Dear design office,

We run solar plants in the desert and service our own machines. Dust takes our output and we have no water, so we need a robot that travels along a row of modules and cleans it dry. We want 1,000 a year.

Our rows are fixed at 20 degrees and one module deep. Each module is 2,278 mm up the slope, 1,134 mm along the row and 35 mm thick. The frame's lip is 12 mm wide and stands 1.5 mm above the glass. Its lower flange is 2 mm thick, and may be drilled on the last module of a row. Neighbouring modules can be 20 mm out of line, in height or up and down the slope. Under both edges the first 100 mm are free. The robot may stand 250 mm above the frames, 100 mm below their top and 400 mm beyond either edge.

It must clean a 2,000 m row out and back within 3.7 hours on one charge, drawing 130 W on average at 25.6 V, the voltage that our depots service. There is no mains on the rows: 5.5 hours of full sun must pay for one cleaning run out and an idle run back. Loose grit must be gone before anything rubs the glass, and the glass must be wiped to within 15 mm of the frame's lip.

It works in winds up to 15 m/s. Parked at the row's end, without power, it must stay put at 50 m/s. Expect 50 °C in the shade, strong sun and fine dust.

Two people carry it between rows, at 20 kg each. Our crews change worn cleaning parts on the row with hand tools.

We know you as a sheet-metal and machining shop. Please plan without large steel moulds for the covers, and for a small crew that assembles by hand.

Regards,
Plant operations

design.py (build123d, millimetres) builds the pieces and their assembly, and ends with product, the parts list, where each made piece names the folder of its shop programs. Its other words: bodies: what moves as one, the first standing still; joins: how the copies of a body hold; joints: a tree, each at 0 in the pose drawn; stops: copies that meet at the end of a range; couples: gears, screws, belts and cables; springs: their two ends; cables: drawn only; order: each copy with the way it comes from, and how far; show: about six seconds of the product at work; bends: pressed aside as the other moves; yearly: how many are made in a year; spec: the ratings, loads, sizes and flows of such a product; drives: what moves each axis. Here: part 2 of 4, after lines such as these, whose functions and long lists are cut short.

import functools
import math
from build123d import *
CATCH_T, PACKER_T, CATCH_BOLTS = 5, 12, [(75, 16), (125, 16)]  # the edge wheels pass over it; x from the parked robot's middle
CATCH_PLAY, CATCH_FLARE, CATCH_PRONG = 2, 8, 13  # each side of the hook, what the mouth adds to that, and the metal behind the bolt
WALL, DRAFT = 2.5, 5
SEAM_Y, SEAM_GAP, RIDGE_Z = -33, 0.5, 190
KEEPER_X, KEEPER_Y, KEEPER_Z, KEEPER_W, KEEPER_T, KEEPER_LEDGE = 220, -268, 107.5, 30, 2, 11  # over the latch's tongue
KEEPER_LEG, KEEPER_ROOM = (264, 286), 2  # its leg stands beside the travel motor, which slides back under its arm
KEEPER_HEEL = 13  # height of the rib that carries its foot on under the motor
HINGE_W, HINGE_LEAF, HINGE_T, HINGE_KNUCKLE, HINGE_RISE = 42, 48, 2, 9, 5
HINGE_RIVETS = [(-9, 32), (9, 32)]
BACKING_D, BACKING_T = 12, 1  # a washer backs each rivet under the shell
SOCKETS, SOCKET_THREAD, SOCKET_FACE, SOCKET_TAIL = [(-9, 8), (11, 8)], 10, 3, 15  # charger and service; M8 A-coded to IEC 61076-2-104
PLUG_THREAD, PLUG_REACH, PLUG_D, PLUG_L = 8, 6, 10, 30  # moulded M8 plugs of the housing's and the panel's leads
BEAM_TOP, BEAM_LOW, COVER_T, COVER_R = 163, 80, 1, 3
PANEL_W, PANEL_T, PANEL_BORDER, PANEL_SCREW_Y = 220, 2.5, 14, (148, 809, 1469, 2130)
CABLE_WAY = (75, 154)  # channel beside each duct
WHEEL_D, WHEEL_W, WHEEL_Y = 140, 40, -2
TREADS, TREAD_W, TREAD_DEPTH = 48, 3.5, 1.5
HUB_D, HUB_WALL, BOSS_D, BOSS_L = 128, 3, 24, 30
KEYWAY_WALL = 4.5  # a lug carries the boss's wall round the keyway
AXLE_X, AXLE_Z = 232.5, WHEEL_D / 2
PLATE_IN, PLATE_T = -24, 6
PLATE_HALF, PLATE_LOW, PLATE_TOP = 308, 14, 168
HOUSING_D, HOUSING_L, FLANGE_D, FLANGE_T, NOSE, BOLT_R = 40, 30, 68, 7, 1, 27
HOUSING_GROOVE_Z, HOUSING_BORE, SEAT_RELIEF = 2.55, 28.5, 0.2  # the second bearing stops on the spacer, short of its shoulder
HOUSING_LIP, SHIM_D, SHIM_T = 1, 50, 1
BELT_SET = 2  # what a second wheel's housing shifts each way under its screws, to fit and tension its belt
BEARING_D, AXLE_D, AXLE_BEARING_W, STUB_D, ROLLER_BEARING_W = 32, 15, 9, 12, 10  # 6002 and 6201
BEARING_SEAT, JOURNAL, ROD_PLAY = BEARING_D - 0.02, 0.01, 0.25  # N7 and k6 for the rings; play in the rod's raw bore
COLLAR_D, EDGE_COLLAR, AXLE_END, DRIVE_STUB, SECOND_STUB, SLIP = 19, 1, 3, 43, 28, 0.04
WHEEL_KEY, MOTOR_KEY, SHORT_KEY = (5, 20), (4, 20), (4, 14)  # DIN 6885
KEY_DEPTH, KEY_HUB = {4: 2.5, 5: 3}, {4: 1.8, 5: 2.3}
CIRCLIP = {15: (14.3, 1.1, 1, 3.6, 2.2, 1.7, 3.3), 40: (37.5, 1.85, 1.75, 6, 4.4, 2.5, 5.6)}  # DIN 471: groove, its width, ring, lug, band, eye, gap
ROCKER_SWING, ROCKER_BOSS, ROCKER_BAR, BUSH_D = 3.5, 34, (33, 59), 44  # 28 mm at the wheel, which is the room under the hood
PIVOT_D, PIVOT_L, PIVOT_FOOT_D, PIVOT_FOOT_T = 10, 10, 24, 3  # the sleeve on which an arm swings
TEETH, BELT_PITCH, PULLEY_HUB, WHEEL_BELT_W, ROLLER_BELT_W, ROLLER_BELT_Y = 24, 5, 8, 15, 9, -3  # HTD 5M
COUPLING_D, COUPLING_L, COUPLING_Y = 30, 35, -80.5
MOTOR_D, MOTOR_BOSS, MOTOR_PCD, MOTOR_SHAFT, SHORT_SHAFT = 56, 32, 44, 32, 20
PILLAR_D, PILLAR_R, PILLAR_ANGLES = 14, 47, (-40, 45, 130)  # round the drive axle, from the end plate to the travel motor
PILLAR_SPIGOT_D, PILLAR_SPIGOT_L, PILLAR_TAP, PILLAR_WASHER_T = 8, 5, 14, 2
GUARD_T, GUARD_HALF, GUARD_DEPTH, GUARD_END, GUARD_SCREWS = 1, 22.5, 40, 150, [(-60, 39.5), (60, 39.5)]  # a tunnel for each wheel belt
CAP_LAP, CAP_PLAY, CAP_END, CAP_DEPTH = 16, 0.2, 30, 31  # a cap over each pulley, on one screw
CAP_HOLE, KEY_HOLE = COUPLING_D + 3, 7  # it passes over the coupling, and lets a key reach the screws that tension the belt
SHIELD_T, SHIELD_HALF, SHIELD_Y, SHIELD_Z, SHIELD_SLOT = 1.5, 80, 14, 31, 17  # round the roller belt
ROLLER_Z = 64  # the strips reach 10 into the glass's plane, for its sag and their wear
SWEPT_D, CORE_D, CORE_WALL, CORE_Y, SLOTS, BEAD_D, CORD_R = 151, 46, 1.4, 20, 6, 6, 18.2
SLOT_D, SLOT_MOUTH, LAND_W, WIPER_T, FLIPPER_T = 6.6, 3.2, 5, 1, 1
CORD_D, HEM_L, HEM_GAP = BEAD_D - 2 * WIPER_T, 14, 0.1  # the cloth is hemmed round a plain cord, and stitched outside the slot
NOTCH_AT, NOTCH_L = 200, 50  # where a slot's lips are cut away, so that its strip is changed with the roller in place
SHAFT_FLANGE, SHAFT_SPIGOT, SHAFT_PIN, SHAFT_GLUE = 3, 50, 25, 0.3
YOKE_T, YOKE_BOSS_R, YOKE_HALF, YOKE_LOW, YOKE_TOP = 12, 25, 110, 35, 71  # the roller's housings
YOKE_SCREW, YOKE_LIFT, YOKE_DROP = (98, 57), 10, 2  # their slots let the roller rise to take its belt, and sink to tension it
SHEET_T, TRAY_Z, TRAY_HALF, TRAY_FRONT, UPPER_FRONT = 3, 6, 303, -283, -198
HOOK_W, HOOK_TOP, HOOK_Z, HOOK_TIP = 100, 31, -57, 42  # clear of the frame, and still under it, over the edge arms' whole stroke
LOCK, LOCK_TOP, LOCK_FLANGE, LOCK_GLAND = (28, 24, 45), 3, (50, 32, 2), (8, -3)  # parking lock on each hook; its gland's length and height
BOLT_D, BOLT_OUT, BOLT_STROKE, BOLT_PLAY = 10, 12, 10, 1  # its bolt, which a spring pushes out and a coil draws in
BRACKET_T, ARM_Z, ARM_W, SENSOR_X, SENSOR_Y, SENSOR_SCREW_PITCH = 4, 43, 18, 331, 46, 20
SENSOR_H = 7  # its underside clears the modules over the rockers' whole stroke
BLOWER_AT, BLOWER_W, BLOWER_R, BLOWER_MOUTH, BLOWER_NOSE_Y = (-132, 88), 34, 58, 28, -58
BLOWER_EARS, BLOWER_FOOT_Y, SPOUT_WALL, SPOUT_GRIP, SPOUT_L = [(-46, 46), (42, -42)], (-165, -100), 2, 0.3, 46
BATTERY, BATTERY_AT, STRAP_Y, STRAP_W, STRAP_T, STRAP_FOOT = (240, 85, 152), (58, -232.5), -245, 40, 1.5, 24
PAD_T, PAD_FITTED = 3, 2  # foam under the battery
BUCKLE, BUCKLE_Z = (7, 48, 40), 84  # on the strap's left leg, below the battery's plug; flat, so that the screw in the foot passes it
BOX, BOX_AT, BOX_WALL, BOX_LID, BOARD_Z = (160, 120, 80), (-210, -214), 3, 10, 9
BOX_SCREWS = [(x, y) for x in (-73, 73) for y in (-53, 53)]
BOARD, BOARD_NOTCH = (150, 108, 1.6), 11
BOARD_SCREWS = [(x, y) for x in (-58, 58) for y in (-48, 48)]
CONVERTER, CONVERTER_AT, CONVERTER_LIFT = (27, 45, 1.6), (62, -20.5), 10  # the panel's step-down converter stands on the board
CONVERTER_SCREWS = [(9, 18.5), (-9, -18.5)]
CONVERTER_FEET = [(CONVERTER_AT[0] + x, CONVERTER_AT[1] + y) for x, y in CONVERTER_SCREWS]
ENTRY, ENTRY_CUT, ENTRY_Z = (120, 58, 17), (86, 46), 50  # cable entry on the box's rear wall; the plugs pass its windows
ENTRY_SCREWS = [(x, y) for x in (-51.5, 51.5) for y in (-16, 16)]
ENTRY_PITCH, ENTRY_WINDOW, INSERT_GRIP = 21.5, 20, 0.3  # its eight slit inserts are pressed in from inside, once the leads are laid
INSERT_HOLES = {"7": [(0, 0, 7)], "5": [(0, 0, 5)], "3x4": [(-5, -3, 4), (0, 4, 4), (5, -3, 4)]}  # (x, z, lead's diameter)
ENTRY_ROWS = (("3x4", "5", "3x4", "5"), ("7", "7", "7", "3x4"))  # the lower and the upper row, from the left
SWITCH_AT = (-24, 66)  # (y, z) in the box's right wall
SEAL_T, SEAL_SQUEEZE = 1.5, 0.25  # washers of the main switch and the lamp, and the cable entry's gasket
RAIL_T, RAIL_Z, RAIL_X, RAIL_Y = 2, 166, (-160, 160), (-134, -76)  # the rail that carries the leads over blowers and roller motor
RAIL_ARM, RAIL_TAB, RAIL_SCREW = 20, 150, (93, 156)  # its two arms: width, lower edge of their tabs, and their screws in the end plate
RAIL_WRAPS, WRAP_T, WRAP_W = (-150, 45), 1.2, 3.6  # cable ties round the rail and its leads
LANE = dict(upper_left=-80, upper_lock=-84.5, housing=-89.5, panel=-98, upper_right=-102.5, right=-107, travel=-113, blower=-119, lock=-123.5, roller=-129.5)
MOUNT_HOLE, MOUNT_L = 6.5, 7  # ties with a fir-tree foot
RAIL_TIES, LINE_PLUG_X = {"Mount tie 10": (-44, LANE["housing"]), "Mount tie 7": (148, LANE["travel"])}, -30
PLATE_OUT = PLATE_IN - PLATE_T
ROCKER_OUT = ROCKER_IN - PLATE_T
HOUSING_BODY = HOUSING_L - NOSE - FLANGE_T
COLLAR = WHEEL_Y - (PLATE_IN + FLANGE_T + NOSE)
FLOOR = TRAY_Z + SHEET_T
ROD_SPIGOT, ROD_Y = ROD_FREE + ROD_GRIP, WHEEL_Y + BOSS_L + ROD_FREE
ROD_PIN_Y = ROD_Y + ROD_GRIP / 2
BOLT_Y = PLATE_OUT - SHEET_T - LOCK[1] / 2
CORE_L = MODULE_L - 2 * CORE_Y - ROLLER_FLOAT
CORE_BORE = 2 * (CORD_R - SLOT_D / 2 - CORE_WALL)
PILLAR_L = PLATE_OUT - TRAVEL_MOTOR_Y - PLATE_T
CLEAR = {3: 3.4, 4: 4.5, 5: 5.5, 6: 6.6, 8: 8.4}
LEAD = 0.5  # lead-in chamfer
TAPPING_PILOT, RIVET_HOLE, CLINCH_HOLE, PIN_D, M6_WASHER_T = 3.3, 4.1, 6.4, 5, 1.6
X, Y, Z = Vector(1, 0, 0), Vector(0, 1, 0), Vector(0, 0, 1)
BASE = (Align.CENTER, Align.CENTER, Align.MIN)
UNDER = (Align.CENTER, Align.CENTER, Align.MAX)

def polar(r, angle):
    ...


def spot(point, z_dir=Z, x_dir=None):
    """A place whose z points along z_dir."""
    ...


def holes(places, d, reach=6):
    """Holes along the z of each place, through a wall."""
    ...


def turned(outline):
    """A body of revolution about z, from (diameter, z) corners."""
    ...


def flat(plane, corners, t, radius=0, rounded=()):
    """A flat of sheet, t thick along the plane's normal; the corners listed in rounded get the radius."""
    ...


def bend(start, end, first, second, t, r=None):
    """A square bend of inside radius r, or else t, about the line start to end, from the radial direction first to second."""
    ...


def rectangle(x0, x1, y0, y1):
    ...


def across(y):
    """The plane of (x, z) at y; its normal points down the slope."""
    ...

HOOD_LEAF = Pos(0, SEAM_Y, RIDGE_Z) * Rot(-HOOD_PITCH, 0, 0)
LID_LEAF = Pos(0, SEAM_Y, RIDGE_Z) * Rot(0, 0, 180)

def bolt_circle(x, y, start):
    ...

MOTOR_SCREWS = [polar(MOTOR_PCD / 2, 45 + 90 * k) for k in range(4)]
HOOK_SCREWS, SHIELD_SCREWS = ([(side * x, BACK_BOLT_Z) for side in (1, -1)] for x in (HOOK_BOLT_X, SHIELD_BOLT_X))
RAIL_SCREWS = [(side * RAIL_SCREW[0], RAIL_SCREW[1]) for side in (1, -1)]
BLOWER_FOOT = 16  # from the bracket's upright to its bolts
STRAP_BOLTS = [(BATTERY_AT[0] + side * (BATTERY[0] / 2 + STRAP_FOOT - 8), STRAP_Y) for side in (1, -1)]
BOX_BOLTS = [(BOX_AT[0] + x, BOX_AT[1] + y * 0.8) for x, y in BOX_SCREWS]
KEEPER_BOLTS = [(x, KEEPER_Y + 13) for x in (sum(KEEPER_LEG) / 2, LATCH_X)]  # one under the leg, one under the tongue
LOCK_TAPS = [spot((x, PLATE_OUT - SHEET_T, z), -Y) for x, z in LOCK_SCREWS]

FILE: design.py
def make_hook():
    """Reaches under the module frame, so that wind cannot lift the robot off, and carries the parking lock."""
    t, x = SHEET_T, HOOK_W / 2
    y, z = PLATE_OUT + t, HOOK_Z + 2 * t
    with BuildPart() as hook:
        flat(across(PLATE_OUT), rectangle(-x, x, z, HOOK_TOP), t, 5, (2, 3))
        bend((-x, y, z), (x, y, z), -Y, -Z, t)
        flat(Plane.XY.offset(HOOK_Z), [(-x, y), (x, y), (x, 0), (x - 20, HOOK_TIP), (20 - x, HOOK_TIP), (-x, 0)], t, 15, range(2, 6))
        holes([spot((x, PLATE_OUT, z), Y) for x, z in HOOK_SCREWS], CLEAR[5])
        holes(LOCK_TAPS, 4)
    return hook.part


def make_dock_catch():
    """A fork for the hook's leg. The slot's end stops the robot, the outer prong takes the lock's bolt, and the inner prong holds the hook's foot down."""
    outer, inner, stop, notch = PLATE_OUT - SHEET_T - CATCH_PLAY, PLATE_OUT + CATCH_PLAY, HOOK_W / 2, BOLT_D / 2 + BOLT_PLAY
    floor = BOLT_Y - BOLT_D / 2 - CATCH_PLAY
    back, ((near, y), (far, _)), rim = floor - CATCH_PRONG, CATCH_BOLTS, 11
    with BuildPart() as catch:
        with BuildSketch() as outline:
            Polygon((-notch - 20, back), (near, back), (far + rim, y - rim), (far + rim, y + rim), (near - rim, y + rim), (10, 0),
                    (10, inner + CATCH_FLARE), (24, inner), (stop, inner), (stop, outer), (notch, outer), (notch, floor), (-notch, floor), (-notch, outer),
                    (-notch - 6, outer), (-notch - 20, outer - CATCH_FLARE), align=None)
            fillet(outline.vertices(), 1.5)
            with Locations(*CATCH_BOLTS):
                Circle(CLEAR[6] / 2, mode=Mode.SUBTRACT)
        extrude(amount=CATCH_T / 2, both=True)
    return catch.part


def make_catch_packer():
    """Sets the catch below the edge wheels."""
    (near, y), (far, _) = CATCH_BOLTS
    with BuildPart() as packer:
        with BuildSketch():
            with Locations(((near + far) / 2, y)):
                SlotCenterToCenter(far - near, 22)
            with Locations(*CATCH_BOLTS):
                Circle(CLEAR[6] / 2, mode=Mode.SUBTRACT)
        extrude(amount=PACKER_T / 2, both=True)
    return packer.part


def make_cable_rail():
    """Its two arms reach out from the lower end plate."""
    t, (x0, x1), (front, rear) = RAIL_T, RAIL_X, RAIL_Y
    y, z, arms = PLATE_OUT - 2 * t, RAIL_Z - t, [(x - RAIL_ARM / 2, x + RAIL_ARM / 2) for x, _ in RAIL_SCREWS]
    with BuildPart() as rail:
        outline = [(x0, rear), (x0, front), (x1, front), (x1, rear), *[corner for a, b in arms for corner in ((b, rear), (b, y), (a, y), (a, rear))]]
        flat(Plane.XY.offset(RAIL_Z), outline, t, 5, [k for k, corner in enumerate(outline) if corner[1] != y])
        for a, b in arms:
            bend((a, y, z), (b, y, z), Z, Y, t)
            flat(across(PLATE_OUT), rectangle(a, b, RAIL_TAB, z), t, 3, (0, 1))
        holes([spot((x, PLATE_OUT, z), Y) for x, z in RAIL_SCREWS], CLEAR[5], 3)
        holes([(x, y, RAIL_Z) for x, y in RAIL_TIES.values()], MOUNT_HOLE)
    return rail.part


GUARD_Y = ROCKER_OUT - GUARD_DEPTH - GUARD_T


CAP_Y = GUARD_Y - GUARD_T
CAP_SCREW = spot((GUARD_END - CAP_LAP / 2, GUARD_Y + GUARD_T, AXLE_Z), Y)  # on the tunnel's inner face, between the belt's strands
CAP_ENDS = [Location(), Pos(0, 0, 2 * AXLE_Z) * Rot(0, 180, 0)]  # from the right pulley to itself, and to the left one


def make_belt_guard():
    """A tunnel, open at both ends, through which the belt is drawn; its foot is screwed to the rocker."""
    t, x, h = GUARD_T, GUARD_END, GUARD_HALF - GUARD_T
    y, back, z = GUARD_Y + 2 * t, ROCKER_OUT - 2 * t, AXLE_Z - h - 3 * t
    with BuildPart() as guard:
        flat(across(GUARD_Y + t), rectangle(-x, x, AXLE_Z - h, AXLE_Z + h), t)
        for side in (1, -1):
            bend((-x, y, AXLE_Z + side * h), (x, y, AXLE_Z + side * h), -Y, side * Z, t)
            flat(Plane.XY.offset(AXLE_Z + side * (h + 1.5 * t) - t / 2), rectangle(-x, x, y, back), t, 3, (2, 3) if side > 0 else ())
        bend((-x, back, z), (x, back, z), Z, Y, t)
        flat(across(ROCKER_OUT), rectangle(-x, x, ROCKER_BAR[0], z), t, 3, (0, 1))
        holes([end * CAP_SCREW for end in CAP_ENDS], CLINCH_HOLE)
        holes([spot((a, ROCKER_OUT, b), Y) for a, b in GUARD_SCREWS], CLEAR[4])
    return guard.part


def make_pulley_cap():
    """A pan that laps over the tunnel's end; it is drawn at the right pulley, and turned over for the left one."""
    t, x0, x1, h = GUARD_T, GUARD_END - CAP_LAP, AXLE_X + CAP_END, GUARD_HALF + CAP_PLAY
    y, rim = CAP_Y + 2 * t, CAP_Y + CAP_DEPTH
    with BuildPart() as cap:
        flat(across(GUARD_Y), rectangle(x0, x1, AXLE_Z - h, AXLE_Z + h), t)
        bend((x1, y, AXLE_Z - h + 2), (x1, y, AXLE_Z + h - 2), -Y, X, t)
        flat(Plane.YZ.offset(x1 + t), rectangle(y, rim, AXLE_Z - h + 2, AXLE_Z + h - 2), t, 3, (1, 2))
        for side in (1, -1):
            bend((x0, y, AXLE_Z + side * h), (x1 - 2, y, AXLE_Z + side * h), -Y, side * Z, t)
            flat(Plane.XY.offset(AXLE_Z + side * (h + 1.5 * t) - t / 2), rectangle(x0, x1 - 2, y, rim), t, 3, (2, 3))
        keys = [(x, AXLE_Z + side * z) for x, z in bolt_circle(AXLE_X, 0, 90)[1:] for side in (1, -1)]
        for d, places in ((CAP_HOLE, [(AXLE_X, AXLE_Z)]), (KEY_HOLE, keys)):
            holes([spot((x, GUARD_Y, z), Y) for x, z in places], d, 2 * t)
        holes([CAP_SCREW], CLEAR[5])
    return cap.part


def make_belt_shield():
    """Closes the room between the ducts round the roller belt. It slides up over the roller's shaft, and its tab is screwed to the end plate."""
    t, slot = SHIELD_T, SHIELD_SLOT / 2
    x, y, z, back = SHIELD_HALF - 2 * t, SHIELD_Y - t, SHIELD_Z + 2 * t, PLATE_IN + 2 * t
    with BuildPart() as shield:
        half = [(x, z), (x, CABLE_WAY[1] - 11), (CABLE_WAY[0] - 11, CABLE_WAY[1] - 11), (CABLE_WAY[0] - 11, BEAM_TOP - 4), (slot, BEAM_TOP - 4), (slot, ROLLER_Z - slot - YOKE_DROP)]
        flat(across(SHIELD_Y + t), half + [(-a, b) for a, b in half[::-1]], t, 4, range(1, 11))
        for side in (1, -1):
            bend((side * x, y, z + 3), (side * x, y, BEAM_LOW), Y, side * X, t)
            flat(Plane.YZ.offset(side * (SHIELD_HALF - t / 2) - t / 2), rectangle(PLATE_IN + YOKE_T + 1, y, z + 3, BEAM_LOW), t, 3, (0, 3))
        bend((3 - x, y, z), (x - 3, y, z), Y, -Z, t)
        flat(Plane.XY.offset(SHIELD_Z), rectangle(3 - x, x - 3, back, y), t)
        bend((3 - x, back, SHIELD_Z - t), (x - 3, back, SHIELD_Z - t), Z, -Y, t)
        flat(across(PLATE_IN + t), rectangle(3 - x, x - 3, PLATE_LOW, SHIELD_Z - t), t, 4, (0, 1))
        holes([spot((a, PLATE_IN, b), Y) for a, b in SHIELD_SCREWS], CLEAR[5])
    return shield.part


def make_latch_keeper():
    """Stands on the tray and reaches round the travel motor; the latch's tongue turns up under its ledge."""
    t, (x0, x1), (inner, outer) = KEEPER_T, (KEEPER_X - KEEPER_W / 2, KEEPER_X + KEEPER_W / 2), KEEPER_LEG
    low, high, arm, y = FLOOR + 2 * t, KEEPER_Z - t, AXLE_Z + MOTOR_D / 2 + KEEPER_ROOM, KEEPER_Y - t
    with BuildPart() as keeper:
        heel = [(inner, FLOOR + KEEPER_HEEL), (x0, FLOOR + KEEPER_HEEL)]
        flat(across(KEEPER_Y + t), [(x0, low), (outer, low), (outer, high), (x0, high), (x0, arm), (inner, arm), *heel], t, MOTOR_D / 2, (5, 6))
        bend((x0, y, high), (outer, y, high), Y, Z, t)
        flat(Plane.XY.offset(KEEPER_Z), [(x0, KEEPER_Y - KEEPER_LEDGE), (x1, KEEPER_Y - KEEPER_LEDGE), (outer, y - 2 * t), (outer, y), (x0, y)], t, 3, (0, 1, 2))
        bend((x0, KEEPER_Y + 2 * t, low), (outer, KEEPER_Y + 2 * t, low), -Y, -Z, t)
        flat(Plane.XY.offset(FLOOR), rectangle(x0, outer, KEEPER_Y + 2 * t, KEEPER_BOLTS[0][1] + 8), t, 3, (2, 3))
        holes([(x, y, FLOOR) for x, y in KEEPER_BOLTS], CLEAR[4])
    return keeper.part


def make_blower_bracket():
    """Its upright's face lies on x = 0, its foot under the blower."""
    t, (y0, y1) = SHEET_T, (BLOWER_AT[0] + BLOWER_EARS[0][0] - 9, BLOWER_AT[0] + BLOWER_EARS[1][0] + 7)
    ears = [(BLOWER_AT[0] + y, BLOWER_AT[1] + z) for y, z in BLOWER_EARS]
    z = FLOOR + 2 * t
    with BuildPart() as bracket:
        flat(Plane.YZ.offset(-t), [(y0, z), (y1, z), (y1, ears[1][1] + 12), (y0 + 20, ears[0][1] + 9), (y0, ears[0][1] + 9)], t, 6, (2, 3, 4))
        bend((t, y0, z), (t, y1, z), -X, -Z, t)
        flat(Plane.XY.offset(FLOOR), rectangle(t, BLOWER_FOOT + 10, y0, y1), t, 5, (1, 2))
        holes([spot((0, y, z), X) for y, z in ears], CLEAR[4])
        holes([(BLOWER_FOOT, y, FLOOR) for y in BLOWER_FOOT_Y], CLINCH_HOLE)
    return bracket.part


STRAP_SEAT = PAD_FITTED + BATTERY[2] - STRAP_T  # the strap lies in a groove in the battery's top


def make_battery_strap():
    """Webbing with its buckle, drawn taut; the tray's front lip keeps the battery from sliding down the slope."""
    t, y = STRAP_T, STRAP_W / 2
    leg = BATTERY[0] / 2 + 0.5
    with BuildPart() as strap:
        flat(Plane.XY.offset(STRAP_SEAT), rectangle(t - leg, leg - t, -y, y), t)
        for side in (1, -1):
            bend((side * (leg - t), -y, STRAP_SEAT - t), (side * (leg - t), y, STRAP_SEAT - t), Z, side * X, t)
            flat(Plane.YZ.offset(side * (leg + t / 2) - t / 2), rectangle(-y, y, 2 * t, STRAP_SEAT - t), t)
            bend((side * (leg + 2 * t), -y, 2 * t), (side * (leg + 2 * t), y, 2 * t), -side * X, -Z, t)
            flat(Plane.XY, rectangle(side * (leg + 2 * t), side * (BATTERY[0] / 2 + STRAP_FOOT), -y, y), t, 4, (1, 2))
        thick, wide, high = BUCKLE
        flat(Plane.YZ.offset(-leg - t - thick), rectangle(-wide / 2, wide / 2, BUCKLE_Z - high / 2, BUCKLE_Z + high / 2), thick, 4, range(4))
        holes([(x - BATTERY_AT[0], 0) for x, _ in STRAP_BOLTS], CLEAR[5])
    return strap.part


# ---------------------------------------------------------------- turned pieces

FLANGE_TOP, SECOND_SEAT = HOUSING_BODY + FLANGE_T, HOUSING_L - AXLE_BEARING_W - SEAT_RELIEF
# (diameter, z) corners, with z rising from the first bearing's face
HOUSING_OUTSIDE = [(HOUSING_D - 2 * LEAD, -HOUSING_LIP), (HOUSING_D, LEAD - HOUSING_LIP), (HOUSING_D, HOUSING_BODY), (FLANGE_D - 2 * LEAD, HOUSING_BODY), (FLANGE_D, HOUSING_BODY + LEAD),
                   (FLANGE_D, FLANGE_TOP - LEAD), (FLANGE_D - 2 * LEAD, FLANGE_TOP), (HOUSING_D, FLANGE_TOP), (HOUSING_D, HOUSING_L - LEAD), (HOUSING_D - 2 * LEAD, HOUSING_L)]
HOUSING_INSIDE = [(BEARING_D + 2 * LEAD, -HOUSING_LIP), (BEARING_SEAT, LEAD - HOUSING_LIP), (BEARING_SEAT, AXLE_BEARING_W), (HOUSING_BORE, AXLE_BEARING_W),
                  (HOUSING_BORE, SECOND_SEAT), (BEARING_SEAT, SECOND_SEAT), (BEARING_SEAT, HOUSING_L - LEAD), (BEARING_D + 2 * LEAD, HOUSING_L)]
SPACER_L, SPACER_BORE = HOUSING_L - 2 * AXLE_BEARING_W, AXLE_D + 0.25
PIVOT_TOP = PIVOT_FOOT_T + PIVOT_L
PIVOT_SLEEVE = [(PIVOT_FOOT_D, 0), (PIVOT_FOOT_D, PIVOT_FOOT_T), (PIVOT_D, PIVOT_FOOT_T), (PIVOT_D, PIVOT_TOP - 0.3), (PIVOT_D - 0.6, PIVOT_TOP)]
BEARING_SPACER = [(COLLAR_D, 0), (COLLAR_D, SPACER_L - 0.3), (COLLAR_D - 0.6, SPACER_L)]
PILLAR_END = [(PILLAR_SPIGOT_D - SLIP - 0.6, -PILLAR_SPIGOT_L), (PILLAR_SPIGOT_D - SLIP, 0.3 - PILLAR_SPIGOT_L), (PILLAR_SPIGOT_D - SLIP, 0), (PILLAR_D, 0)]


def circlip_groove(d, z):
    groove, width = CIRCLIP[d][:2]
    turned([(groove, z), (d + 2, z), (d + 2, z + width), (groove, z + width)])


def grooves(d, heights):
    with BuildPart() as rings:
        for z in heights:
            circlip_groove(d, z)
    add(rings.part, mode=Mode.SUBTRACT)


def make_axle_housing():
    with BuildPart() as housing:
        turned(HOUSING_OUTSIDE + HOUSING_INSIDE[::-1])
        with BuildSketch(Plane.XY.offset(HOUSING_BODY)):
            with Locations(*bolt_circle(0, 0, 0)):
                SlotCenterToCenter(2 * BELT_SET, CLEAR[5], 90)
        extrude(amount=FLANGE_T, mode=Mode.SUBTRACT)
        grooves(HOUSING_D, [HOUSING_GROOVE_Z])
    return housing.part


def sleeve(outline, bore):
    with BuildPart() as part:
        turned([(bore, 0), *outline, (bore, outline[-1][1])])
    return part.part


def make_bearing_spacer():
    """Between the inner rings, so that the axle is not pressed in through the balls."""
    return sleeve(BEARING_SPACER, SPACER_BORE)


def make_pivot_sleeve():
    """Its screw clamps it to the floor."""
    return sleeve(PIVOT_SLEEVE, CLEAR[6])


def make_motor_pillar():
    """Its shoulders lie at z = 0 and z = PILLAR_L."""
    outline = PILLAR_END + [(d, PILLAR_L - z) for d, z in PILLAR_END[::-1]]
    with BuildPart() as pillar:
        turned([(0, outline[0][1]), *outline, (0, outline[-1][1])])
        holes([(0, 0, outline[0][1]), (0, 0, outline[-1][1])], 5, PILLAR_TAP)
    return pillar.part


def key_place(d, z, key):
    """Where a key lies in its keyway on the +x side of a shaft."""
    return spot((d / 2 - KEY_DEPTH[key[0]], 0, z), X, Z)


def keyway(d, z, key):
    with BuildSketch(Plane(key_place(d, z, key))) as slot:
        SlotOverall(key[1], key[0])
    extrude(slot.sketch, d, mode=Mode.SUBTRACT)


def stub_key(stub):
    return MOTOR_KEY[0], stub - 3


def axle_outline(collar, stub, spigot):
    """z = 0 is the collar's face on the bearing; the wheel sits on the +z side."""
    seat, tail, tip = AXLE_D - SLIP, -HOUSING_L - AXLE_END, collar + BOSS_L + spigot
    start = [(STUB_D - SLIP - 2 * LEAD, tail - stub), (STUB_D - SLIP, tail - stub + LEAD), (STUB_D - SLIP, tail)] if stub else []
    end, step = AXLE_D - ROD_PLAY if spigot == ROD_SPIGOT else seat, collar + BOSS_L + AXLE_END
    middle = [(AXLE_D - 2 * LEAD, tail), (AXLE_D + JOURNAL, tail + LEAD), (AXLE_D + JOURNAL, 0), (COLLAR_D, 0), (COLLAR_D, collar), (seat, collar)]
    return start + middle + [(seat, step), (end, step + LEAD)] * (end < seat) + [(end, tip - LEAD), (end - 2 * LEAD, tip)]


def axle_grooves(collar):
    return -HOUSING_L - CIRCLIP[AXLE_D][1], collar + BOSS_L


def axle_keys(collar, stub):
    return [(AXLE_D, collar + BOSS_L / 2, WHEEL_KEY)] + [(STUB_D, -HOUSING_L - AXLE_END - stub / 2, stub_key(stub))] * bool(stub)


DRIVE_AXLE, SECOND_AXLE, EDGE_AXLE = (COLLAR, DRIVE_STUB, ROD_SPIGOT), (COLLAR, SECOND_STUB, AXLE_END), (EDGE_COLLAR, 0, AXLE_END)
AXLE_PIN_Z = COLLAR + ROD_PIN_Y - WHEEL_Y


def axle(collar, stub, spigot):
    outline = axle_outline(collar, stub, spigot)
    with BuildPart() as shaft:
        turned([(0, outline[0][1]), *outline, (0, outline[-1][1])])
        grooves(AXLE_D, axle_grooves(collar))
        for d, z, key in axle_keys(collar, stub):
            keyway(d, z, key)
        if spigot == ROD_SPIGOT:
            holes([spot((0, 0, AXLE_PIN_Z), X)], PIN_D, AXLE_D)
    return shaft.part


def make_drive_axle():
    return axle(*DRIVE_AXLE)


def make_second_axle():
    return axle(*SECOND_AXLE)


def make_edge_axle():
    return axle(*EDGE_AXLE)


# z = 0 is the end of the roller's core, which lies on the +z side
SHAFT_SHOULDER = PLATE_IN + YOKE_T - CORE_Y
SHAFT_TIP = SHAFT_SHOULDER - ROLLER_BEARING_W - 1
SHAFT_KEY_Z, SPIGOT_D = SHAFT_SHOULDER + 13, CORE_BORE - SHAFT_GLUE
ROLLER_SHAFT = [(STUB_D - 2 * LEAD, SHAFT_TIP), (STUB_D + JOURNAL, SHAFT_TIP + LEAD), (STUB_D + JOURNAL, SHAFT_SHOULDER), (AXLE_D - SLIP, SHAFT_SHOULDER),
                (AXLE_D - SLIP, -SHAFT_FLANGE), (CORE_D - 2, -SHAFT_FLANGE), (CORE_D - 2, 0), (SPIGOT_D, 0), (SPIGOT_D, SHAFT_SPIGOT - 2 * LEAD), (SPIGOT_D - 4 * LEAD, SHAFT_SPIGOT)]


def make_roller_shaft():
    with BuildPart() as shaft:
        turned([(0, SHAFT_TIP), *ROLLER_SHAFT, (0, SHAFT_SPIGOT)])
        keyway(AXLE_D, SHAFT_KEY_Z, WHEEL_KEY)
        holes([spot((0, 0, SHAFT_PIN), X)], PIN_D, CORE_D)
    return shaft.part



SLOT_ANGLES = [360 / SLOTS * (k + 0.5) for k in range(SLOTS)]


def core_section():
    with BuildSketch() as section:
        Circle(CORE_D / 2)
        Circle(CORE_D / 2 - CORE_WALL, mode=Mode.SUBTRACT)
        with PolarLocations(CORD_R, SLOTS, SLOT_ANGLES[0]):
            Circle(SLOT_D / 2 + CORE_WALL)
            Rectangle((CORE_D / 2 - CORD_R) * 0.8, SLOT_D + 2 * CORE_WALL, align=(Align.MIN, Align.CENTER))
            Rectangle(SLOT_D, LAND_W, align=(Align.MAX, Align.CENTER))
            Circle(SLOT_D / 2, mode=Mode.SUBTRACT)
            Rectangle(CORE_D, SLOT_MOUTH, align=(Align.MIN, Align.CENTER), mode=Mode.SUBTRACT)
        Circle(CORE_BORE / 2, mode=Mode.SUBTRACT)  # the six lands to which the shafts are bonded
    return section.sketch


def make_roller_core():
    with BuildPart() as core:
        extrude(core_section(), CORE_L)
        with BuildSketch(*[Plane(spot((*polar(CORD_R, angle), NOTCH_AT), (*polar(1, angle), 0))) for angle in SLOT_ANGLES]):
            SlotOverall(NOTCH_L, SLOT_D)
        extrude(amount=CORE_D / 2, mode=Mode.SUBTRACT)
        holes([spot((0, 0, z), X) for z in (SHAFT_PIN, CORE_L - SHAFT_PIN)], PIN_D, CORE_D)
    return core.part


STRIP_L, STRIP_W = CORE_L - 1, SWEPT_D / 2 - CORD_R
WIPER_L, WIPER_CORNER = (STRIP_L - 1) / 2, 3  # two lengths of cloth share a cord


# The cloth leaves the cord at this angle, runs one thickness straight, and bends back at a radius of one thickness.
HEM_TURN = math.degrees(math.acos((2 * WIPER_T + HEM_GAP / 2) / math.hypot(CORD_D / 2 + 2 * WIPER_T, WIPER_T)) - math.atan2(WIPER_T, CORD_D / 2 + 2 * WIPER_T))
HEM_NECK = polar(CORD_D / 2 + 2 * WIPER_T, HEM_TURN)[1] + polar(WIPER_T, HEM_TURN)[0]  # from the cord's middle to where the two layers meet


def make_wiper():
    """Microfibre of 345 g/m2; its hem lies round the cord, on the z axis."""
    with BuildPart() as wiper:
        with BuildSketch():
            with BuildLine():
                ends = []
                for out in (0, WIPER_T):  # the cloth's inner face, then its outer one
                    first = edge = Line((STRIP_W, HEM_GAP / 2 + out), (HEM_NECK, HEM_GAP / 2 + out))
                    neck = 2 * WIPER_T - out, -HEM_TURN
                    for radius, turn, straight in ((*neck, WIPER_T), (CORD_D / 2 + out, 180 + 2 * HEM_TURN, WIPER_T), (*neck, HEM_L - HEM_NECK)):
                        arc = JernArc(edge @ 1, edge % 1, radius, turn)
                        edge = Line(arc @ 1, arc @ 1 + (arc % 1) * straight)
                    ends.append((first @ 0, edge @ 1))
                for inner, outer in zip(*ends):
                    Line(inner, outer)
            make_face()
        extrude(amount=WIPER_L, dir=Z)
        fillet(wiper.edges().filter_by(Axis.Y).group_by(Axis.X)[-1], WIPER_CORNER)
    return wiper.part


def make_wiper_cord():
    with BuildPart() as cord:
        Cylinder(CORD_D / 2, STRIP_L, align=BASE)
    return cord.part


def flipper_section():
    with BuildSketch() as section:
        Circle(BEAD_D / 2)
        Rectangle(STRIP_W, FLIPPER_T, align=(Align.MIN, Align.CENTER))
        Circle(BEAD_D / 2 - FLIPPER_T, mode=Mode.SUBTRACT)
    return section.sketch


def make_flipper():
    with BuildPart() as flipper:
        extrude(flipper_section(), STRIP_L)
    return flipper.part


def spout_section():
    with BuildSketch() as section:
        RectangleRounded(BLOWER_W + 2 * SPOUT_WALL, BLOWER_MOUTH + 2 * SPOUT_WALL, 2 * SPOUT_WALL)
        RectangleRounded(BLOWER_W - 2 * SPOUT_GRIP, BLOWER_MOUTH - 2 * SPOUT_GRIP, SPOUT_WALL, mode=Mode.SUBTRACT)
    return section.sketch


def make_air_spout():
    """Rubber sleeve from a blower into its duct"""
    with BuildPart() as spout:
        extrude(spout_section(), SPOUT_L)
    return spout.part


# ---------------------------------------------------------------- wheels

MID = WHEEL_W / 2
LEAN = 0.4  # what each face of a wheel falls back from its middle, for draft
KEYWAY_R = AXLE_D / 2 + KEY_HUB[WHEEL_KEY[0]]
RIM_OUTLINE = [(HUB_D - 2 * LEAN, 0), (HUB_D, MID), (HUB_D - 2 * LEAN, WHEEL_W)]

def make_wheel_hub():
    web, rim, rib = (MID - HUB_WALL / 2, MID + HUB_WALL / 2), HUB_D - 2 * HUB_WALL, 1.1
    with BuildPart() as hub:
        turned([(0, 0), (BOSS_D - 2 * LEAN, 0), (BOSS_D, web[0]), (rim, web[0]), (rim + 2 * LEAN, 0), *RIM_OUTLINE,
                (rim + 2 * LEAN, WHEEL_W), (rim, web[1]), (BOSS_D, web[1]), (BOSS_D - LEAN, BOSS_L), (0, BOSS_L)])
        with BuildSketch(Plane.XZ, Plane.YZ):  # four spokes
            Polygon((-rib + 0.2, 2), (rib - 0.2, 2), (rib, MID), (rib - 0.2, BOSS_L - 1), (-rib + 0.2, BOSS_L - 1), (-rib, MID), align=None)
        extrude(amount=rim / 2 + 1, both=True)
        for z, wall in ((0, KEYWAY_WALL - LEAN), (MID, KEYWAY_WALL), (BOSS_L, KEYWAY_WALL - LEAN / 2)):
            with BuildSketch(Plane.XY.offset(z)):
                RectangleRounded(KEYWAY_R + wall, WHEEL_KEY[0] + 2 * wall, wall, align=(Align.MIN, Align.CENTER))
        loft(ruled=True)
        with BuildSketch():
            Circle(AXLE_D / 2)
            Rectangle(KEYWAY_R, WHEEL_KEY[0], align=(Align.MIN, Align.CENTER))
        extrude(amount=WHEEL_W, mode=Mode.SUBTRACT)
    return hub.part


def make_tyre():
    with BuildPart() as tyre:
        turned([*RIM_OUTLINE[::-1], (WHEEL_D - LEAN, 0), (WHEEL_D, MID), (WHEEL_D - LEAN, WHEEL_W)])
        with BuildPart(mode=Mode.PRIVATE) as groove:
            for z, lean in ((0, LEAN / 2), (MID, 0), (WHEEL_W, LEAN / 2)):
                with BuildSketch(Plane.XY.offset(z)):
                    with Locations((WHEEL_D / 2 - TREAD_DEPTH - lean, 0)):
                        Rectangle(3 * TREAD_DEPTH, TREAD_W + 2 * lean, align=(Align.MIN, Align.CENTER))
            loft(ruled=True)
        with PolarLocations(0, TREADS, 180 / TREADS):
            add(groove.part, mode=Mode.SUBTRACT)
    return tyre.part


def make_control_board():
    with BuildPart() as board:
        with BuildSketch() as outline:
            Rectangle(BOARD[0], BOARD[1] - 2 * BOARD_NOTCH)
            Rectangle(BOARD[0] - 2 * BOARD_NOTCH, BOARD[1])
            fillet(outline.vertices(), 1)
            with Locations(*BOARD_SCREWS, *CONVERTER_FEET):
                Circle(1.6, mode=Mode.SUBTRACT)
        extrude(amount=BOARD[2])
    return board.part


def make_panel_converter():
    with BuildPart() as board:
        with BuildSketch():
            RectangleRounded(CONVERTER[0], CONVERTER[1], 1)
            with Locations(*CONVERTER_SCREWS):
                Circle(1.6, mode=Mode.SUBTRACT)
        extrude(amount=CONVERTER[2])
    return board.part


# ---------------------------------------------------------------- bought parts

def socket(z, across_flats, depth):
    with BuildSketch(Plane.XY.offset(z)) as hexagon:
        RegularPolygon(across_flats / 2, 6, major_radius=False)
    extrude(hexagon.sketch, -depth, mode=Mode.SUBTRACT)


def make_button_screw(d, length):
    """ISO 7380"""
    head, height, key = {3: (5.7, 1.65, 2), 4: (7.6, 2.2, 2.5), 5: (9.5, 2.75, 3), 6: (10.5, 3.3, 4), 8: (14, 4.4, 5)}[d]
    with BuildPart() as screw:
        turned([(0, -length), (0.76 * d, -length), (d, 0.12 * d - length), (d, 0), (head, 0), (head, 0.15 * height), (0.9 * head, 0.4 * height),
                (0.7 * head, 0.75 * height), (0.42 * head, height), (0, height)])
        socket(height, key, 0.7 * height)
    return screw.part


def make_tapping_screw():
    with BuildPart() as screw:
        turned([(0, -13), (0.8, -13), (4.2, -9.6), (4.2, 0), (8, 0), (8, 2), (5.2, 3.5), (0, 3.5)])
        with Locations((0, 0, 3.5)):
            Box(4.4, 1, 3, mode=Mode.SUBTRACT)
            Box(1, 4.4, 3, mode=Mode.SUBTRACT)
    return screw.part


def make_set_screw():
    with BuildPart() as screw:
        turned([(0, -5), (3.8, -5), (5, -4.4), (5, 0), (0, 0)])
        socket(0, 2.5, 2.5)
    return screw.part


def make_hexagon_nut(bore, flats, height, collar=0):
    with BuildPart() as nut:
        with BuildSketch():
            RegularPolygon(flats / 2, 6, major_radius=False)
        extrude(amount=height)
        if collar:
            turned([(0, height), (0.94 * flats, height), (0.8 * flats, height + collar), (0, height + collar)])
        holes([(0, 0)], bore, 2 * height)
    return nut.part


def make_lock_nut(d):
    """ISO 10511"""
    return make_hexagon_nut(d, *{4: (7, 3.2, 1.8), 5: (8, 4.7, 1.5), 6: (10, 5.2, 1.8)}[d])


def make_clinch_nut():
    with BuildPart() as nut:
        turned([(5, -0.9), (CLINCH_HOLE, -0.9), (CLINCH_HOLE, 0), (8.7, 0), (8.7, 2), (5, 2)])
    return nut.part


def make_rivet():
    grip = WALL + HINGE_T + BACKING_T
    with BuildPart() as rivet:
        turned([(0, 1.2), (3.5, 1.2), (6.5, 0.8), (8, 0.3), (8, 0), (4, 0), (4, -grip), (5.8, -grip), (5.8, -grip - 1.6), (4.3, -grip - 3.5), (0, -grip - 3.5)])
    return rivet.part


def make_circlip(d):
    groove, _, t, lug, band, eye, gap = CIRCLIP[d]
    inner, eye_x = groove / 2, gap / 2 + eye
    with BuildPart() as ring:
        with BuildSketch() as outline:
            with Locations((0, 0.2 * band)):
                Circle(inner + 0.8 * band)
            with Locations((-eye_x, -0.6 * inner), (eye_x, -0.6 * inner)):
                Rectangle(2 * eye, inner + lug, align=(Align.CENTER, Align.MAX))
            Circle(inner + lug, mode=Mode.INTERSECT)
            Circle(inner, mode=Mode.SUBTRACT)
            Rectangle(gap, inner + 2 * lug, align=(Align.CENTER, Align.MAX), mode=Mode.SUBTRACT)
            fillet(outline.vertices(), 0.15 * band)
            with Locations(*[(x, -math.sqrt((inner + lug - eye) ** 2 - x * x)) for x in (-eye_x, eye_x)]):
                Circle(eye / 2, mode=Mode.SUBTRACT)
        extrude(amount=t)
    return ring.part


def make_key(width, length):
    with BuildPart() as key:
        with BuildSketch():
            SlotOverall(length, width)
        extrude(amount=width)
    return key.part


def make_spring_pin(length):
    with BuildPart() as pin:
        Cylinder(PIN_D / 2, length, align=UNDER)
        chamfer(pin.edges().filter_by(GeomType.CIRCLE), 1, 0.5)
        Cylinder(PIN_D / 2 - 1, length, align=UNDER, mode=Mode.SUBTRACT)
        Box(0.6, PIN_D, length, align=(Align.CENTER, Align.MAX, Align.MAX), mode=Mode.SUBTRACT)
    return pin.part


def make_bearing_outer(bore, width):
    """Outer ring with its two seals."""
    with BuildPart() as ring:
        turned([(bore, 0.3), (28, 0.3), (28, 0), (BEARING_D, 0), (BEARING_D, width), (28, width), (28, width - 0.3), (bore, width - 0.3)])
    return ring.part


PULLEY_R = TEETH * BELT_PITCH / (2 * math.pi)
PULLEY_HUB_D = 27


def make_pulley(belt, bore, key):
    face, flange, tips, groove = belt + 2, 1.5, PULLEY_R - 0.57, 2.16
    with BuildPart() as pulley:
        Cylinder(PULLEY_HUB_D / 2, PULLEY_HUB, align=BASE)
        with Locations((0, 0, PULLEY_HUB), (0, 0, PULLEY_HUB + flange + face)):
            Cylinder(21, flange, align=BASE)
        with BuildSketch(Plane.XY.offset(PULLEY_HUB + flange)):
            Circle(tips)
            with PolarLocations(tips, TEETH):
                Polygon((0.3, 1.63), (-1.2, 1.53), (-groove, 0.8), (-groove, -0.8), (-1.2, -1.53), (0.3, -1.63), align=None, mode=Mode.SUBTRACT)
        extrude(amount=face)
        with BuildSketch():
            Circle(bore / 2)
            Rectangle(bore / 2 + KEY_HUB[key], key, align=(Align.MIN, Align.CENTER))
        extrude(amount=PULLEY_HUB + face + 2 * flange, mode=Mode.SUBTRACT)
        with Locations(spot((0, 0, PULLEY_HUB / 2), X)):
            Cylinder(2.5, PULLEY_HUB_D, align=BASE, mode=Mode.SUBTRACT)
    return pulley.part


def make_belt(centres, width, turn=0):
    """Round two equal pulleys, at the origin and on +x; their grooves start turn degrees off the line of centres."""
    half, loop = math.pi * PULLEY_R, 2 * centres + TEETH * BELT_PITCH

    def point(s, depth):
        s, r = s % loop, PULLEY_R - depth
        second, s = divmod(s, loop / 2)
        x, y = polar(r, 90 - 180 * max(0, s - centres) / half)
        x += min(s, centres)
        return (centres - x, -y) if second else (x, y)

    tooth = [(-1.4, 0.55), (-0.7, 2.3), (0.7, 2.3), (1.4, 0.55)]
    first = -math.radians(turn) * PULLEY_R
    with BuildPart() as belt:
        with BuildSketch():
            with Locations((centres / 2, 0)):
                SlotCenterToCenter(centres, 2 * PULLEY_R + 2.3)
            Polygon(*[point(first + k * BELT_PITCH + s, depth) for k in range(round(loop / BELT_PITCH)) for s, depth in tooth][::-1], align=None, mode=Mode.SUBTRACT)
        extrude(amount=width / 2, both=True)
    return belt.part


COUPLING_SCREW_Z = (5.5, COUPLING_L - 5.5)


def make_coupling():
    """Two keyed jaw hubs with their spider."""
    hub = 11
    with BuildPart() as coupling:
        Cylinder(COUPLING_D / 2, COUPLING_L, align=BASE)
        chamfer(coupling.edges().filter_by(GeomType.CIRCLE), LEAD)
        with BuildSketch(Plane.XY.offset(hub + 1)):
            with PolarLocations(COUPLING_D / 2, 6):
                Rectangle(2, 4)
        extrude(amount=COUPLING_L - 2 * hub - 2, mode=Mode.SUBTRACT)
        holes([(0, 0, 0), (0, 0, COUPLING_L)], STUB_D, hub + 1)
        with Locations((0, 0, 0), (0, 0, COUPLING_L)):
            Box(STUB_D / 2 + KEY_HUB[MOTOR_KEY[0]], MOTOR_KEY[0], 2 * hub, align=(Align.MIN, Align.CENTER, Align.CENTER), mode=Mode.SUBTRACT)
        with Locations(*[spot((0, 0, z), X) for z in COUPLING_SCREW_Z]):
            Cylinder(2.5, COUPLING_D, align=BASE, mode=Mode.SUBTRACT)
    return coupling.part


MOTOR_LEAD = 10  # from the motor's rear to its cable


def make_gear_motor(gearbox, can, brake=0):
    """The front face lies on z = 0, the cable leaves along +x."""
    with BuildPart() as motor:
        end, cap = -gearbox - can - brake, -gearbox - can + 18
        turned([(0, end), (MOTOR_D - 4, end), (MOTOR_D, end + 2), (MOTOR_D, cap), (MOTOR_D - 2, cap), (MOTOR_D - 2, -gearbox), (MOTOR_D, -gearbox),
                (MOTOR_D, -12), (MOTOR_D - 1, -11.5), (MOTOR_D, -11), (MOTOR_D, 0), (MOTOR_BOSS, 0), (MOTOR_BOSS, 4), (STUB_D + 0.2, 4), (STUB_D + 0.2, -10), (0, -10)])
        with Locations(spot((MOTOR_D / 2, 0, end + brake + MOTOR_LEAD), X)):
            Cylinder(6, 6)
        holes(MOTOR_SCREWS, 5, 10)
    return motor.part


def make_motor_shaft(length, key):
    """With its key, as sold."""
    with BuildPart() as shaft:
        turned([(0, -10), (STUB_D, -10), (STUB_D, length - LEAD), (STUB_D - 2 * LEAD, length), (0, length)])
        with Locations(key_place(STUB_D, length - 1.5 - key[1] / 2, key)):
            add(make_key(*key))
    return shaft.part


BLOWER_EAR_T, IMPELLER_R = 6, 42


def make_blower_casing():
    """Back on z = 0, intake at +z, outlet along +x."""
    nose = BLOWER_NOSE_Y - BLOWER_AT[0]
    with BuildPart() as casing:
        for inset, mode in ((0, Mode.ADD), (1.5, Mode.SUBTRACT)):
            r = BLOWER_R - inset
            with BuildSketch(Plane.XY.offset(inset)):
                with BuildLine():  # the volute
                    a = CenterArc((0, 2), r - 2, 90, 180)
                    b = CenterArc((0, -4), r - 8, 270, 90)
                    Polyline(b @ 1, ((b @ 1).X - 8, BLOWER_R - BLOWER_MOUTH + inset), ((b @ 1).X - 8, r), a @ 0)
                make_face()
            extrude(amount=BLOWER_W - 2 * inset, mode=mode)
            with BuildSketch(Plane.YZ.offset(20)):
                with Locations((BLOWER_R - BLOWER_MOUTH / 2, BLOWER_W / 2)):
                    RectangleRounded(BLOWER_MOUTH - 2 * inset, BLOWER_W - 2 * inset, SPOUT_WALL - inset)
            extrude(amount=nose - 20, mode=mode)
            if not inset:
                with BuildSketch():
                    for ear in BLOWER_EARS:
                        SlotCenterPoint((0.9 * ear[0], 0.9 * ear[1]), ear, 11)
                extrude(amount=BLOWER_EAR_T)
        holes(BLOWER_EARS, CLEAR[4], BLOWER_EAR_T)
        holes([(0, 0, BLOWER_W)], 72, 3)
        Cylinder(16, 20, align=BASE)  # stator
    return casing.part


def make_impeller():
    with BuildPart() as impeller:
        turned([(32.2, 3), (2 * IMPELLER_R, 3), (2 * IMPELLER_R, 4.5), (40, 4.5), (36, 23), (0, 23), (0, 20.1), (32.2, 20.1)])
        with BuildSketch(Plane.XY.offset(4.5)):
            with PolarLocations(IMPELLER_R - 6, 24):
                Rectangle(11, 1, rotation=25)
        extrude(amount=BLOWER_W - 8)
    return impeller.part


BATTERY_SOCKET = (20, 120)  # (y, z) on its left face, above the control box


def make_battery():
    with BuildPart() as battery:
        Box(*BATTERY, align=BASE)
        fillet(battery.edges().filter_by(Axis.Z), 5)
        with Locations((0, STRAP_Y - BATTERY_AT[1], BATTERY[2] - STRAP_T)):
            Box(BATTERY[0], STRAP_W + 0.4, STRAP_T, align=BASE, mode=Mode.SUBTRACT)
        chamfer(battery.faces().filter_by(Axis.Z).sort_by(Axis.Z)[1].edges().filter_by(Axis.Y), 1)
        with Locations((-BATTERY[0] / 2, *BATTERY_SOCKET)):
            Box(16, 10, 18)  # keyed socket
    return battery.part


ENTRY_PLACE = spot((0, BOX[1] / 2, ENTRY_Z), Y, -X)
# Each insert's kind and its (x, z) in the box's rear wall, and the (x, z) of each lead through them
INSERTS = [(kind, ENTRY_PITCH * (k - 1.5), ENTRY_Z + ENTRY_PITCH * (row - 0.5)) for row, kinds in enumerate(ENTRY_ROWS) for k, kind in enumerate(kinds)]
LEADS = [(x + dx, z + dz) for kind, x, z in INSERTS for dx, dz, _ in INSERT_HOLES[kind]]
SWITCH = spot((BOX[0] / 2, *SWITCH_AT), X, Y)
BOX_FEET = [(x - BOX_AT[0], y - BOX_AT[1]) for x, y in BOX_BOLTS]


def make_control_box():
    with BuildPart() as box:
        Box(*BOX, align=BASE)
        fillet(box.edges().filter_by(Axis.Z), 6)
        with BuildSketch(Plane.XY.offset(BOX_WALL)):
            Rectangle(BOX[0] - 2 * BOX_WALL, BOX[1] - 2 * BOX_WALL)
            with Locations(*BOX_SCREWS):
                RectangleRounded(12, 12, 2, mode=Mode.SUBTRACT)
        extrude(amount=BOX[2], mode=Mode.SUBTRACT)
        with Locations(*BOARD_SCREWS):
            Cylinder(4, BOARD_Z, align=BASE)
        with Locations(*BOX_FEET):
            Cylinder(5, BOARD_Z - 0.5, align=BASE)
        holes([(x, y, BOARD_Z) for x, y in BOARD_SCREWS], 3, 6)
        holes(BOX_FEET, 4, 7.6)
        holes([(x, y, BOX[2]) for x, y in BOX_SCREWS], 4, 12)
        with BuildSketch(Plane(ENTRY_PLACE)):
            RectangleRounded(*ENTRY_CUT, 2)
            with Locations(*ENTRY_SCREWS):
                Circle(CLEAR[5] / 2)
        extrude(amount=-BOX_WALL, mode=Mode.SUBTRACT)
        holes([SWITCH], 12.2, 4)
    return box.part


def make_box_lid():
    with BuildPart() as lid:
        Box(BOX[0], BOX[1], BOX_LID, align=BASE)
        fillet(lid.edges().filter_by(Axis.Z), 6)
        with BuildSketch():
            Rectangle(BOX[0] - 2 * BOX_WALL, BOX[1] - 2 * BOX_WALL)
            with Locations(*BOX_SCREWS):
                RectangleRounded(12, 12, 2, mode=Mode.SUBTRACT)
        extrude(amount=BOX_LID - BOX_WALL, mode=Mode.SUBTRACT)
        holes(BOX_SCREWS, CLEAR[4], BOX_LID)
    return lid.part


def make_entry_gasket():
    with BuildPart() as gasket:
        with BuildSketch():
            RectangleRounded(*ENTRY[:2], 6)
            RectangleRounded(*ENTRY_CUT, 2, mode=Mode.SUBTRACT)
            with Locations(*ENTRY_SCREWS):
                Circle(CLEAR[5] / 2, mode=Mode.SUBTRACT)
        extrude(amount=SEAL_T)
    return gasket.part


def make_cable_entry():
    """A frame in one piece, with eight windows; it squeezes its gasket onto z = 0."""
    with BuildPart() as entry:
        with BuildSketch(Plane.XY.offset(SEAL_T - SEAL_SQUEEZE)):
            RectangleRounded(*ENTRY[:2], 6)
            with Locations(*ENTRY_SCREWS):
                Circle(CLEAR[5] / 2, mode=Mode.SUBTRACT)
            with Locations(*[(x, z - ENTRY_Z) for _, x, z in INSERTS]):
                RectangleRounded(ENTRY_WINDOW, ENTRY_WINDOW, 2, mode=Mode.SUBTRACT)
        extrude(amount=ENTRY[2] - SEAL_T + SEAL_SQUEEZE)
    return entry.part


def make_entry_insert(kind):
    """Drawn with its slits shut; its rim lies on the frame's inner face, at z = 0."""
    with BuildPart() as insert:
        for width, length in ((ENTRY_WINDOW + INSERT_GRIP, ENTRY[2] - SEAL_T), (ENTRY_WINDOW + 1, -1.5)):
            with BuildSketch():
                RectangleRounded(width, width, 2)
            extrude(amount=length)
        for x, z, d in INSERT_HOLES[kind]:
            holes([(x, z)], d, ENTRY[2])
    return insert.part


def make_antenna():
    with BuildPart() as antenna:
        Box(47, 12, 1, align=UNDER)
    return antenna.part


SWITCH_BUSH, SWITCH_SEAT = 11, SWITCH * Pos(0, 0, SEAL_SQUEEZE - SEAL_T - BOX_WALL)


def make_main_switch():
    """Its case bears on a sealing washer behind the wall, at z = 0."""
    with BuildPart() as switch:
        Box(28, 16, 18, align=UNDER)
        turned([(0, 0), (12, 0), (12, SWITCH_BUSH), (4, SWITCH_BUSH), (6, 27), (3, 29), (0, 29)])
    return switch.part


def make_sensor():
    with BuildPart() as sensor:
        Box(12, 32, SENSOR_H, align=UNDER)
        fillet(sensor.edges().filter_by(Axis.Z), 2)
        holes([(0, k * SENSOR_SCREW_PITCH / 2) for k in (1, -1)], 3, SENSOR_H - 2)
        holes([(0, 0, -SENSOR_H)], 8, 0.5)  # lens
    return sensor.part


def make_snap_bush(wall):
    with BuildPart() as bush:
        turned([(10, -wall - 2.5), (11.4, -wall - 2.5), (12.8, -wall - 0.2), (11.9, -wall - 0.2), (11.9, 0), (14, 0), (14, 1.2), (10.6, 1.2), (10, 0.6)])
        with Locations((0, 0, -1)):  # slits between its four fingers
            Box(1.2, 14, 10, align=UNDER, mode=Mode.SUBTRACT)
            Box(14, 1.2, 10, align=UNDER, mode=Mode.SUBTRACT)
    return bush.part


CLIP_RISE = 4


def make_cable_clip():
    """The cable lies along x."""
    with BuildPart() as clip:
        Box(12, 12, 1.2, align=BASE)
        with BuildSketch(Plane.YZ):
            with Locations((0, CLIP_RISE)):
                Circle(3.6)
                Circle(2.6, mode=Mode.SUBTRACT)
                Rectangle(3.6, 4, align=(Align.CENTER, Align.MIN), mode=Mode.SUBTRACT)
        extrude(amount=4, both=True)
    return clip.part


def make_mount_tie(d, rise):
    """Drawn shut round its lead, which lies along x; the fir-tree foot is drawn as it sits in its hole, below z = 0."""
    neck = rise - d / 2 - WRAP_T / 2
    with BuildPart() as tie:
        turned([(0, -MOUNT_L), (4, -MOUNT_L), (MOUNT_HOLE, 1.5 - MOUNT_L), (MOUNT_HOLE, 0), (12, 0), (10, 1.2), (6, 1.2), (6, neck), (0, neck)])
        with BuildSketch(Plane.YZ):
            with Locations((0, rise)):
                Circle(d / 2 + WRAP_T)
                Circle(d / 2, mode=Mode.SUBTRACT)
        extrude(amount=WRAP_W / 2, both=True)
    return tie.part


def make_cable_tie():
    """Drawn shut round the rail and its leads, with its tail cut off."""
    (front, rear), top = RAIL_Y, RAIL_Z + RAIL_T
    with BuildPart() as tie:
        with BuildSketch(Plane.YZ):
            inside = Polygon((front, RAIL_Z), (rear, RAIL_Z), (rear, top), (rear - 2.5, top + 4.2), (LANE["travel"], top + 7), (front + 2.5, top + 7), (front, top + 4), align=None)
            offset(amount=WRAP_T)
            add(inside, mode=Mode.SUBTRACT)
        extrude(amount=WRAP_W / 2, both=True)
        with Locations((0, front - WRAP_T / 2, top)):
            Box(6.2, 4.6, 6.4, align=(Align.CENTER, Align.MAX, Align.CENTER))
    return tie.part


def make_panel_socket(poles):
    """Its flange lies on the wall at z = 0; the plug's screw ring enters round the keyed insert."""
    floor, top = SOCKET_FACE - PLUG_REACH - 1, SOCKET_FACE - 0.5
    with BuildPart() as shell:
        turned([(0, -SOCKET_TAIL), (5, -SOCKET_TAIL), (5, 3 - SOCKET_TAIL), (SOCKET_THREAD, 3 - SOCKET_TAIL), (SOCKET_THREAD, 0), (13, 0), (13, top), (12, SOCKET_FACE),
                (PLUG_THREAD, SOCKET_FACE), (PLUG_THREAD, floor), (5.4, floor), (5.4, top), (0, top)])
        holes([(*polar(1.7, angle), top) for angle in poles], 1, 6)
        with Locations((0, 2.7, top)):
            Box(0.9, 0.7, top - floor, align=UNDER, mode=Mode.SUBTRACT)
    return shell.part


def make_socket_cap():
    with BuildPart() as cap:
        turned([(0, 0), (6, 0), (6, -4), (PLUG_THREAD, -4), (PLUG_THREAD, 0), (PLUG_D, 0), (PLUG_D, 3), (PLUG_D - 2, 4), (0, 4)])
    return cap.part


def make_cable_plug():
    """Its screw ring seats on z = 0, and its lead leaves along +z."""
    with BuildPart() as plug:
        turned([(0, -PLUG_REACH), (PLUG_THREAD, -PLUG_REACH), (PLUG_THREAD, 0), (PLUG_D, 0), (PLUG_D, 9), (PLUG_D - 1, 9), (PLUG_D - 1, PLUG_L - 8), (6, PLUG_L), (0, PLUG_L)])
    return plug.part


def make_line_socket():
    with BuildPart() as socket_body:
        turned([(0, -PLUG_REACH - 1), (PLUG_THREAD, -PLUG_REACH - 1), (PLUG_THREAD, 0), (PLUG_D, 0), (PLUG_D, 8 - PLUG_L), (6, -PLUG_L), (0, -PLUG_L)])
    return socket_body.part


LOCK_LOW, BOLT_L = LOCK_TOP - LOCK[2], 34


def make_lock_case():
    """Drawn on the lower hook's outer face."""
    with BuildPart() as case:
        with Locations((0, BOLT_Y, LOCK_LOW)):
            Box(*LOCK, align=BASE)
        fillet(case.edges().filter_by(Axis.Z).group_by(Axis.Y)[0], 4)
        flat(across(PLATE_OUT - SHEET_T), rectangle(-LOCK_FLANGE[0] / 2, LOCK_FLANGE[0] / 2, LOCK_LOW, LOCK_LOW + LOCK_FLANGE[1]), LOCK_FLANGE[2], 3, range(4))
        with Locations(spot((LOCK[0] / 2, BOLT_Y, LOCK_GLAND[1]), X)):
            Cylinder(4, LOCK_GLAND[0], align=BASE)
        holes(LOCK_TAPS, CLEAR[4])
        holes([(0, BOLT_Y, LOCK_LOW)], BOLT_D + 0.1, BOLT_L - BOLT_OUT + BOLT_STROKE)
    return case.part


def make_lock_bolt():
    with BuildPart() as bolt:
        with Locations((0, BOLT_Y, LOCK_LOW - BOLT_OUT)):
            Cylinder(BOLT_D / 2, BOLT_L, align=BASE)
        chamfer(bolt.edges().group_by(Axis.Z)[0], 1)
    return bolt.part


def make_battery_pad():
    with BuildPart() as pad:
        Box(BATTERY[0] - 20, BATTERY[1] - 25, PAD_T, align=BASE)
    return pad.part


def make_lamp():
    with BuildPart() as lamp:
        turned([(0, -22), (12, -22), (12, 0), (14, 0), (14, 1), (11, 1.6), (6, 2.6), (0, 2.8)])
    return lamp.part


STOP_BLOCK = (38, 47)  # length of the two contact blocks, and their depth behind the wall's face


def make_stop_body():
    with BuildPart() as body:
        turned([(0, -13), (22, -13), (22, 0), (29.5, 0), (29.5, 10), (27.5, 11), (18.3, 11), (18.3, 5), (0, 5)])
    return body.part


def make_stop_contacts():
    with BuildPart() as block:
        with Locations((0, 0, -9)):
            Box(29.5, 29.5, 10, align=UNDER)
            Box(2 * 9.7, STOP_BLOCK[0], STOP_BLOCK[1] - 9, align=UNDER)
            Cylinder(11, 4, align=UNDER, mode=Mode.SUBTRACT)
    return block.part


def make_stop_head():
    with BuildPart() as head:
        turned([(0, 10), (18, 10), (18, 20), (40, 20), (40, 39), (0, 39)])
        fillet(head.edges().group_by(Axis.Z)[-1], 9.5)
    return head.part


PAWL_DEPTH, PAWL_L = 12.6, 37


def make_latch_body():
    with BuildPart() as body:
        turned([(7.1, -10), (10, -10), (10, 0), (14, 0), (13, 2), (7.1, 2)])
    return body.part


def make_latch_spindle():
    with BuildPart() as spindle:
        turned([(0, -PAWL_DEPTH), (9, -PAWL_DEPTH), (9, -10.1), (7, -10.1), (7, 2), (0, 2)])
        with Locations((0, 0, -PAWL_DEPTH)):
            Box(5, 5, 2.5, align=UNDER)
        socket(2, 4, 4)
    return spindle.part


def make_latch_tongue():
    """It sits on the spindle's square and points to +x."""
    with BuildPart() as tongue:
        with BuildSketch(Plane.XY.offset(-PAWL_DEPTH)):
            with Locations((PAWL_L / 2 - 3, 0)):
                SlotOverall(PAWL_L + 6, 12)
            Rectangle(5, 5, mode=Mode.SUBTRACT)
        extrude(amount=-2.5)
    return tongue.part


def make_bumper():
    with BuildPart() as bumper:
        turned([(4, 0), (12, 0), (10, 6.3), (0, 6.3), (0, 4.5), (4, 4.5)])
    return bumper.part


def hinge_leaf(leaf, knuckles, ribs):
    """One leaf, drawn about the ridge; knuckles and ribs are (middle, width) along the pin."""
    pin = Pos(0, SEAM_Y, RIDGE_Z).inverse() * leaf
    with BuildPart() as part:
        with BuildSketch(Plane(pin)):
            with Locations((0, HINGE_LEAF / 2 + 2.5)):
                RectangleRounded(HINGE_W, HINGE_LEAF - 5, 2)
            with Locations(*HINGE_RIVETS):
                Circle(RIVET_HOLE / 2, mode=Mode.SUBTRACT)
        extrude(amount=HINGE_T)
        for x, width in ribs:
            flat(Plane(pin * Plane.YZ.offset(x - width / 2).location), [(1, 0.5), (HINGE_LEAF - 2, 0.5), (HINGE_LEAF - 2, HINGE_T), (1, HINGE_RISE + 3)], width)
        for x, width in knuckles:
            flat(Plane(pin * Plane.YZ.offset(x - width / 2).location), [(1, 0.5), (8, 0.5), (8, HINGE_T), (1, HINGE_RISE + 3)], width)
            with Locations(spot((x, 0, HINGE_RISE), X)):
                Cylinder(HINGE_KNUCKLE / 2, width)
        holes([spot((0, 0, HINGE_RISE), X)], 4, HINGE_W)
    return part.part


def make_hood_leaf():
    return hinge_leaf(HOOD_LEAF, [(0, 21.8)], [(0, 3)])


def make_lid_leaf():
    return hinge_leaf(LID_LEAF, [(-16, 10), (16, 10)], [(-19, 4), (19, 4)])


def make_hinge_pin():
    with BuildPart() as pin:
        head = [(4, HINGE_W / 2), (7.5, HINGE_W / 2), (7.5, HINGE_W / 2 + 3.5), (0, HINGE_W / 2 + 3.5)]
        turned([(d, -z) for d, z in head[::-1]] + head)
    return pin.part


PANEL_Y = (PANEL_SCREW_Y[0] - 9, PANEL_SCREW_Y[-1] + 9)
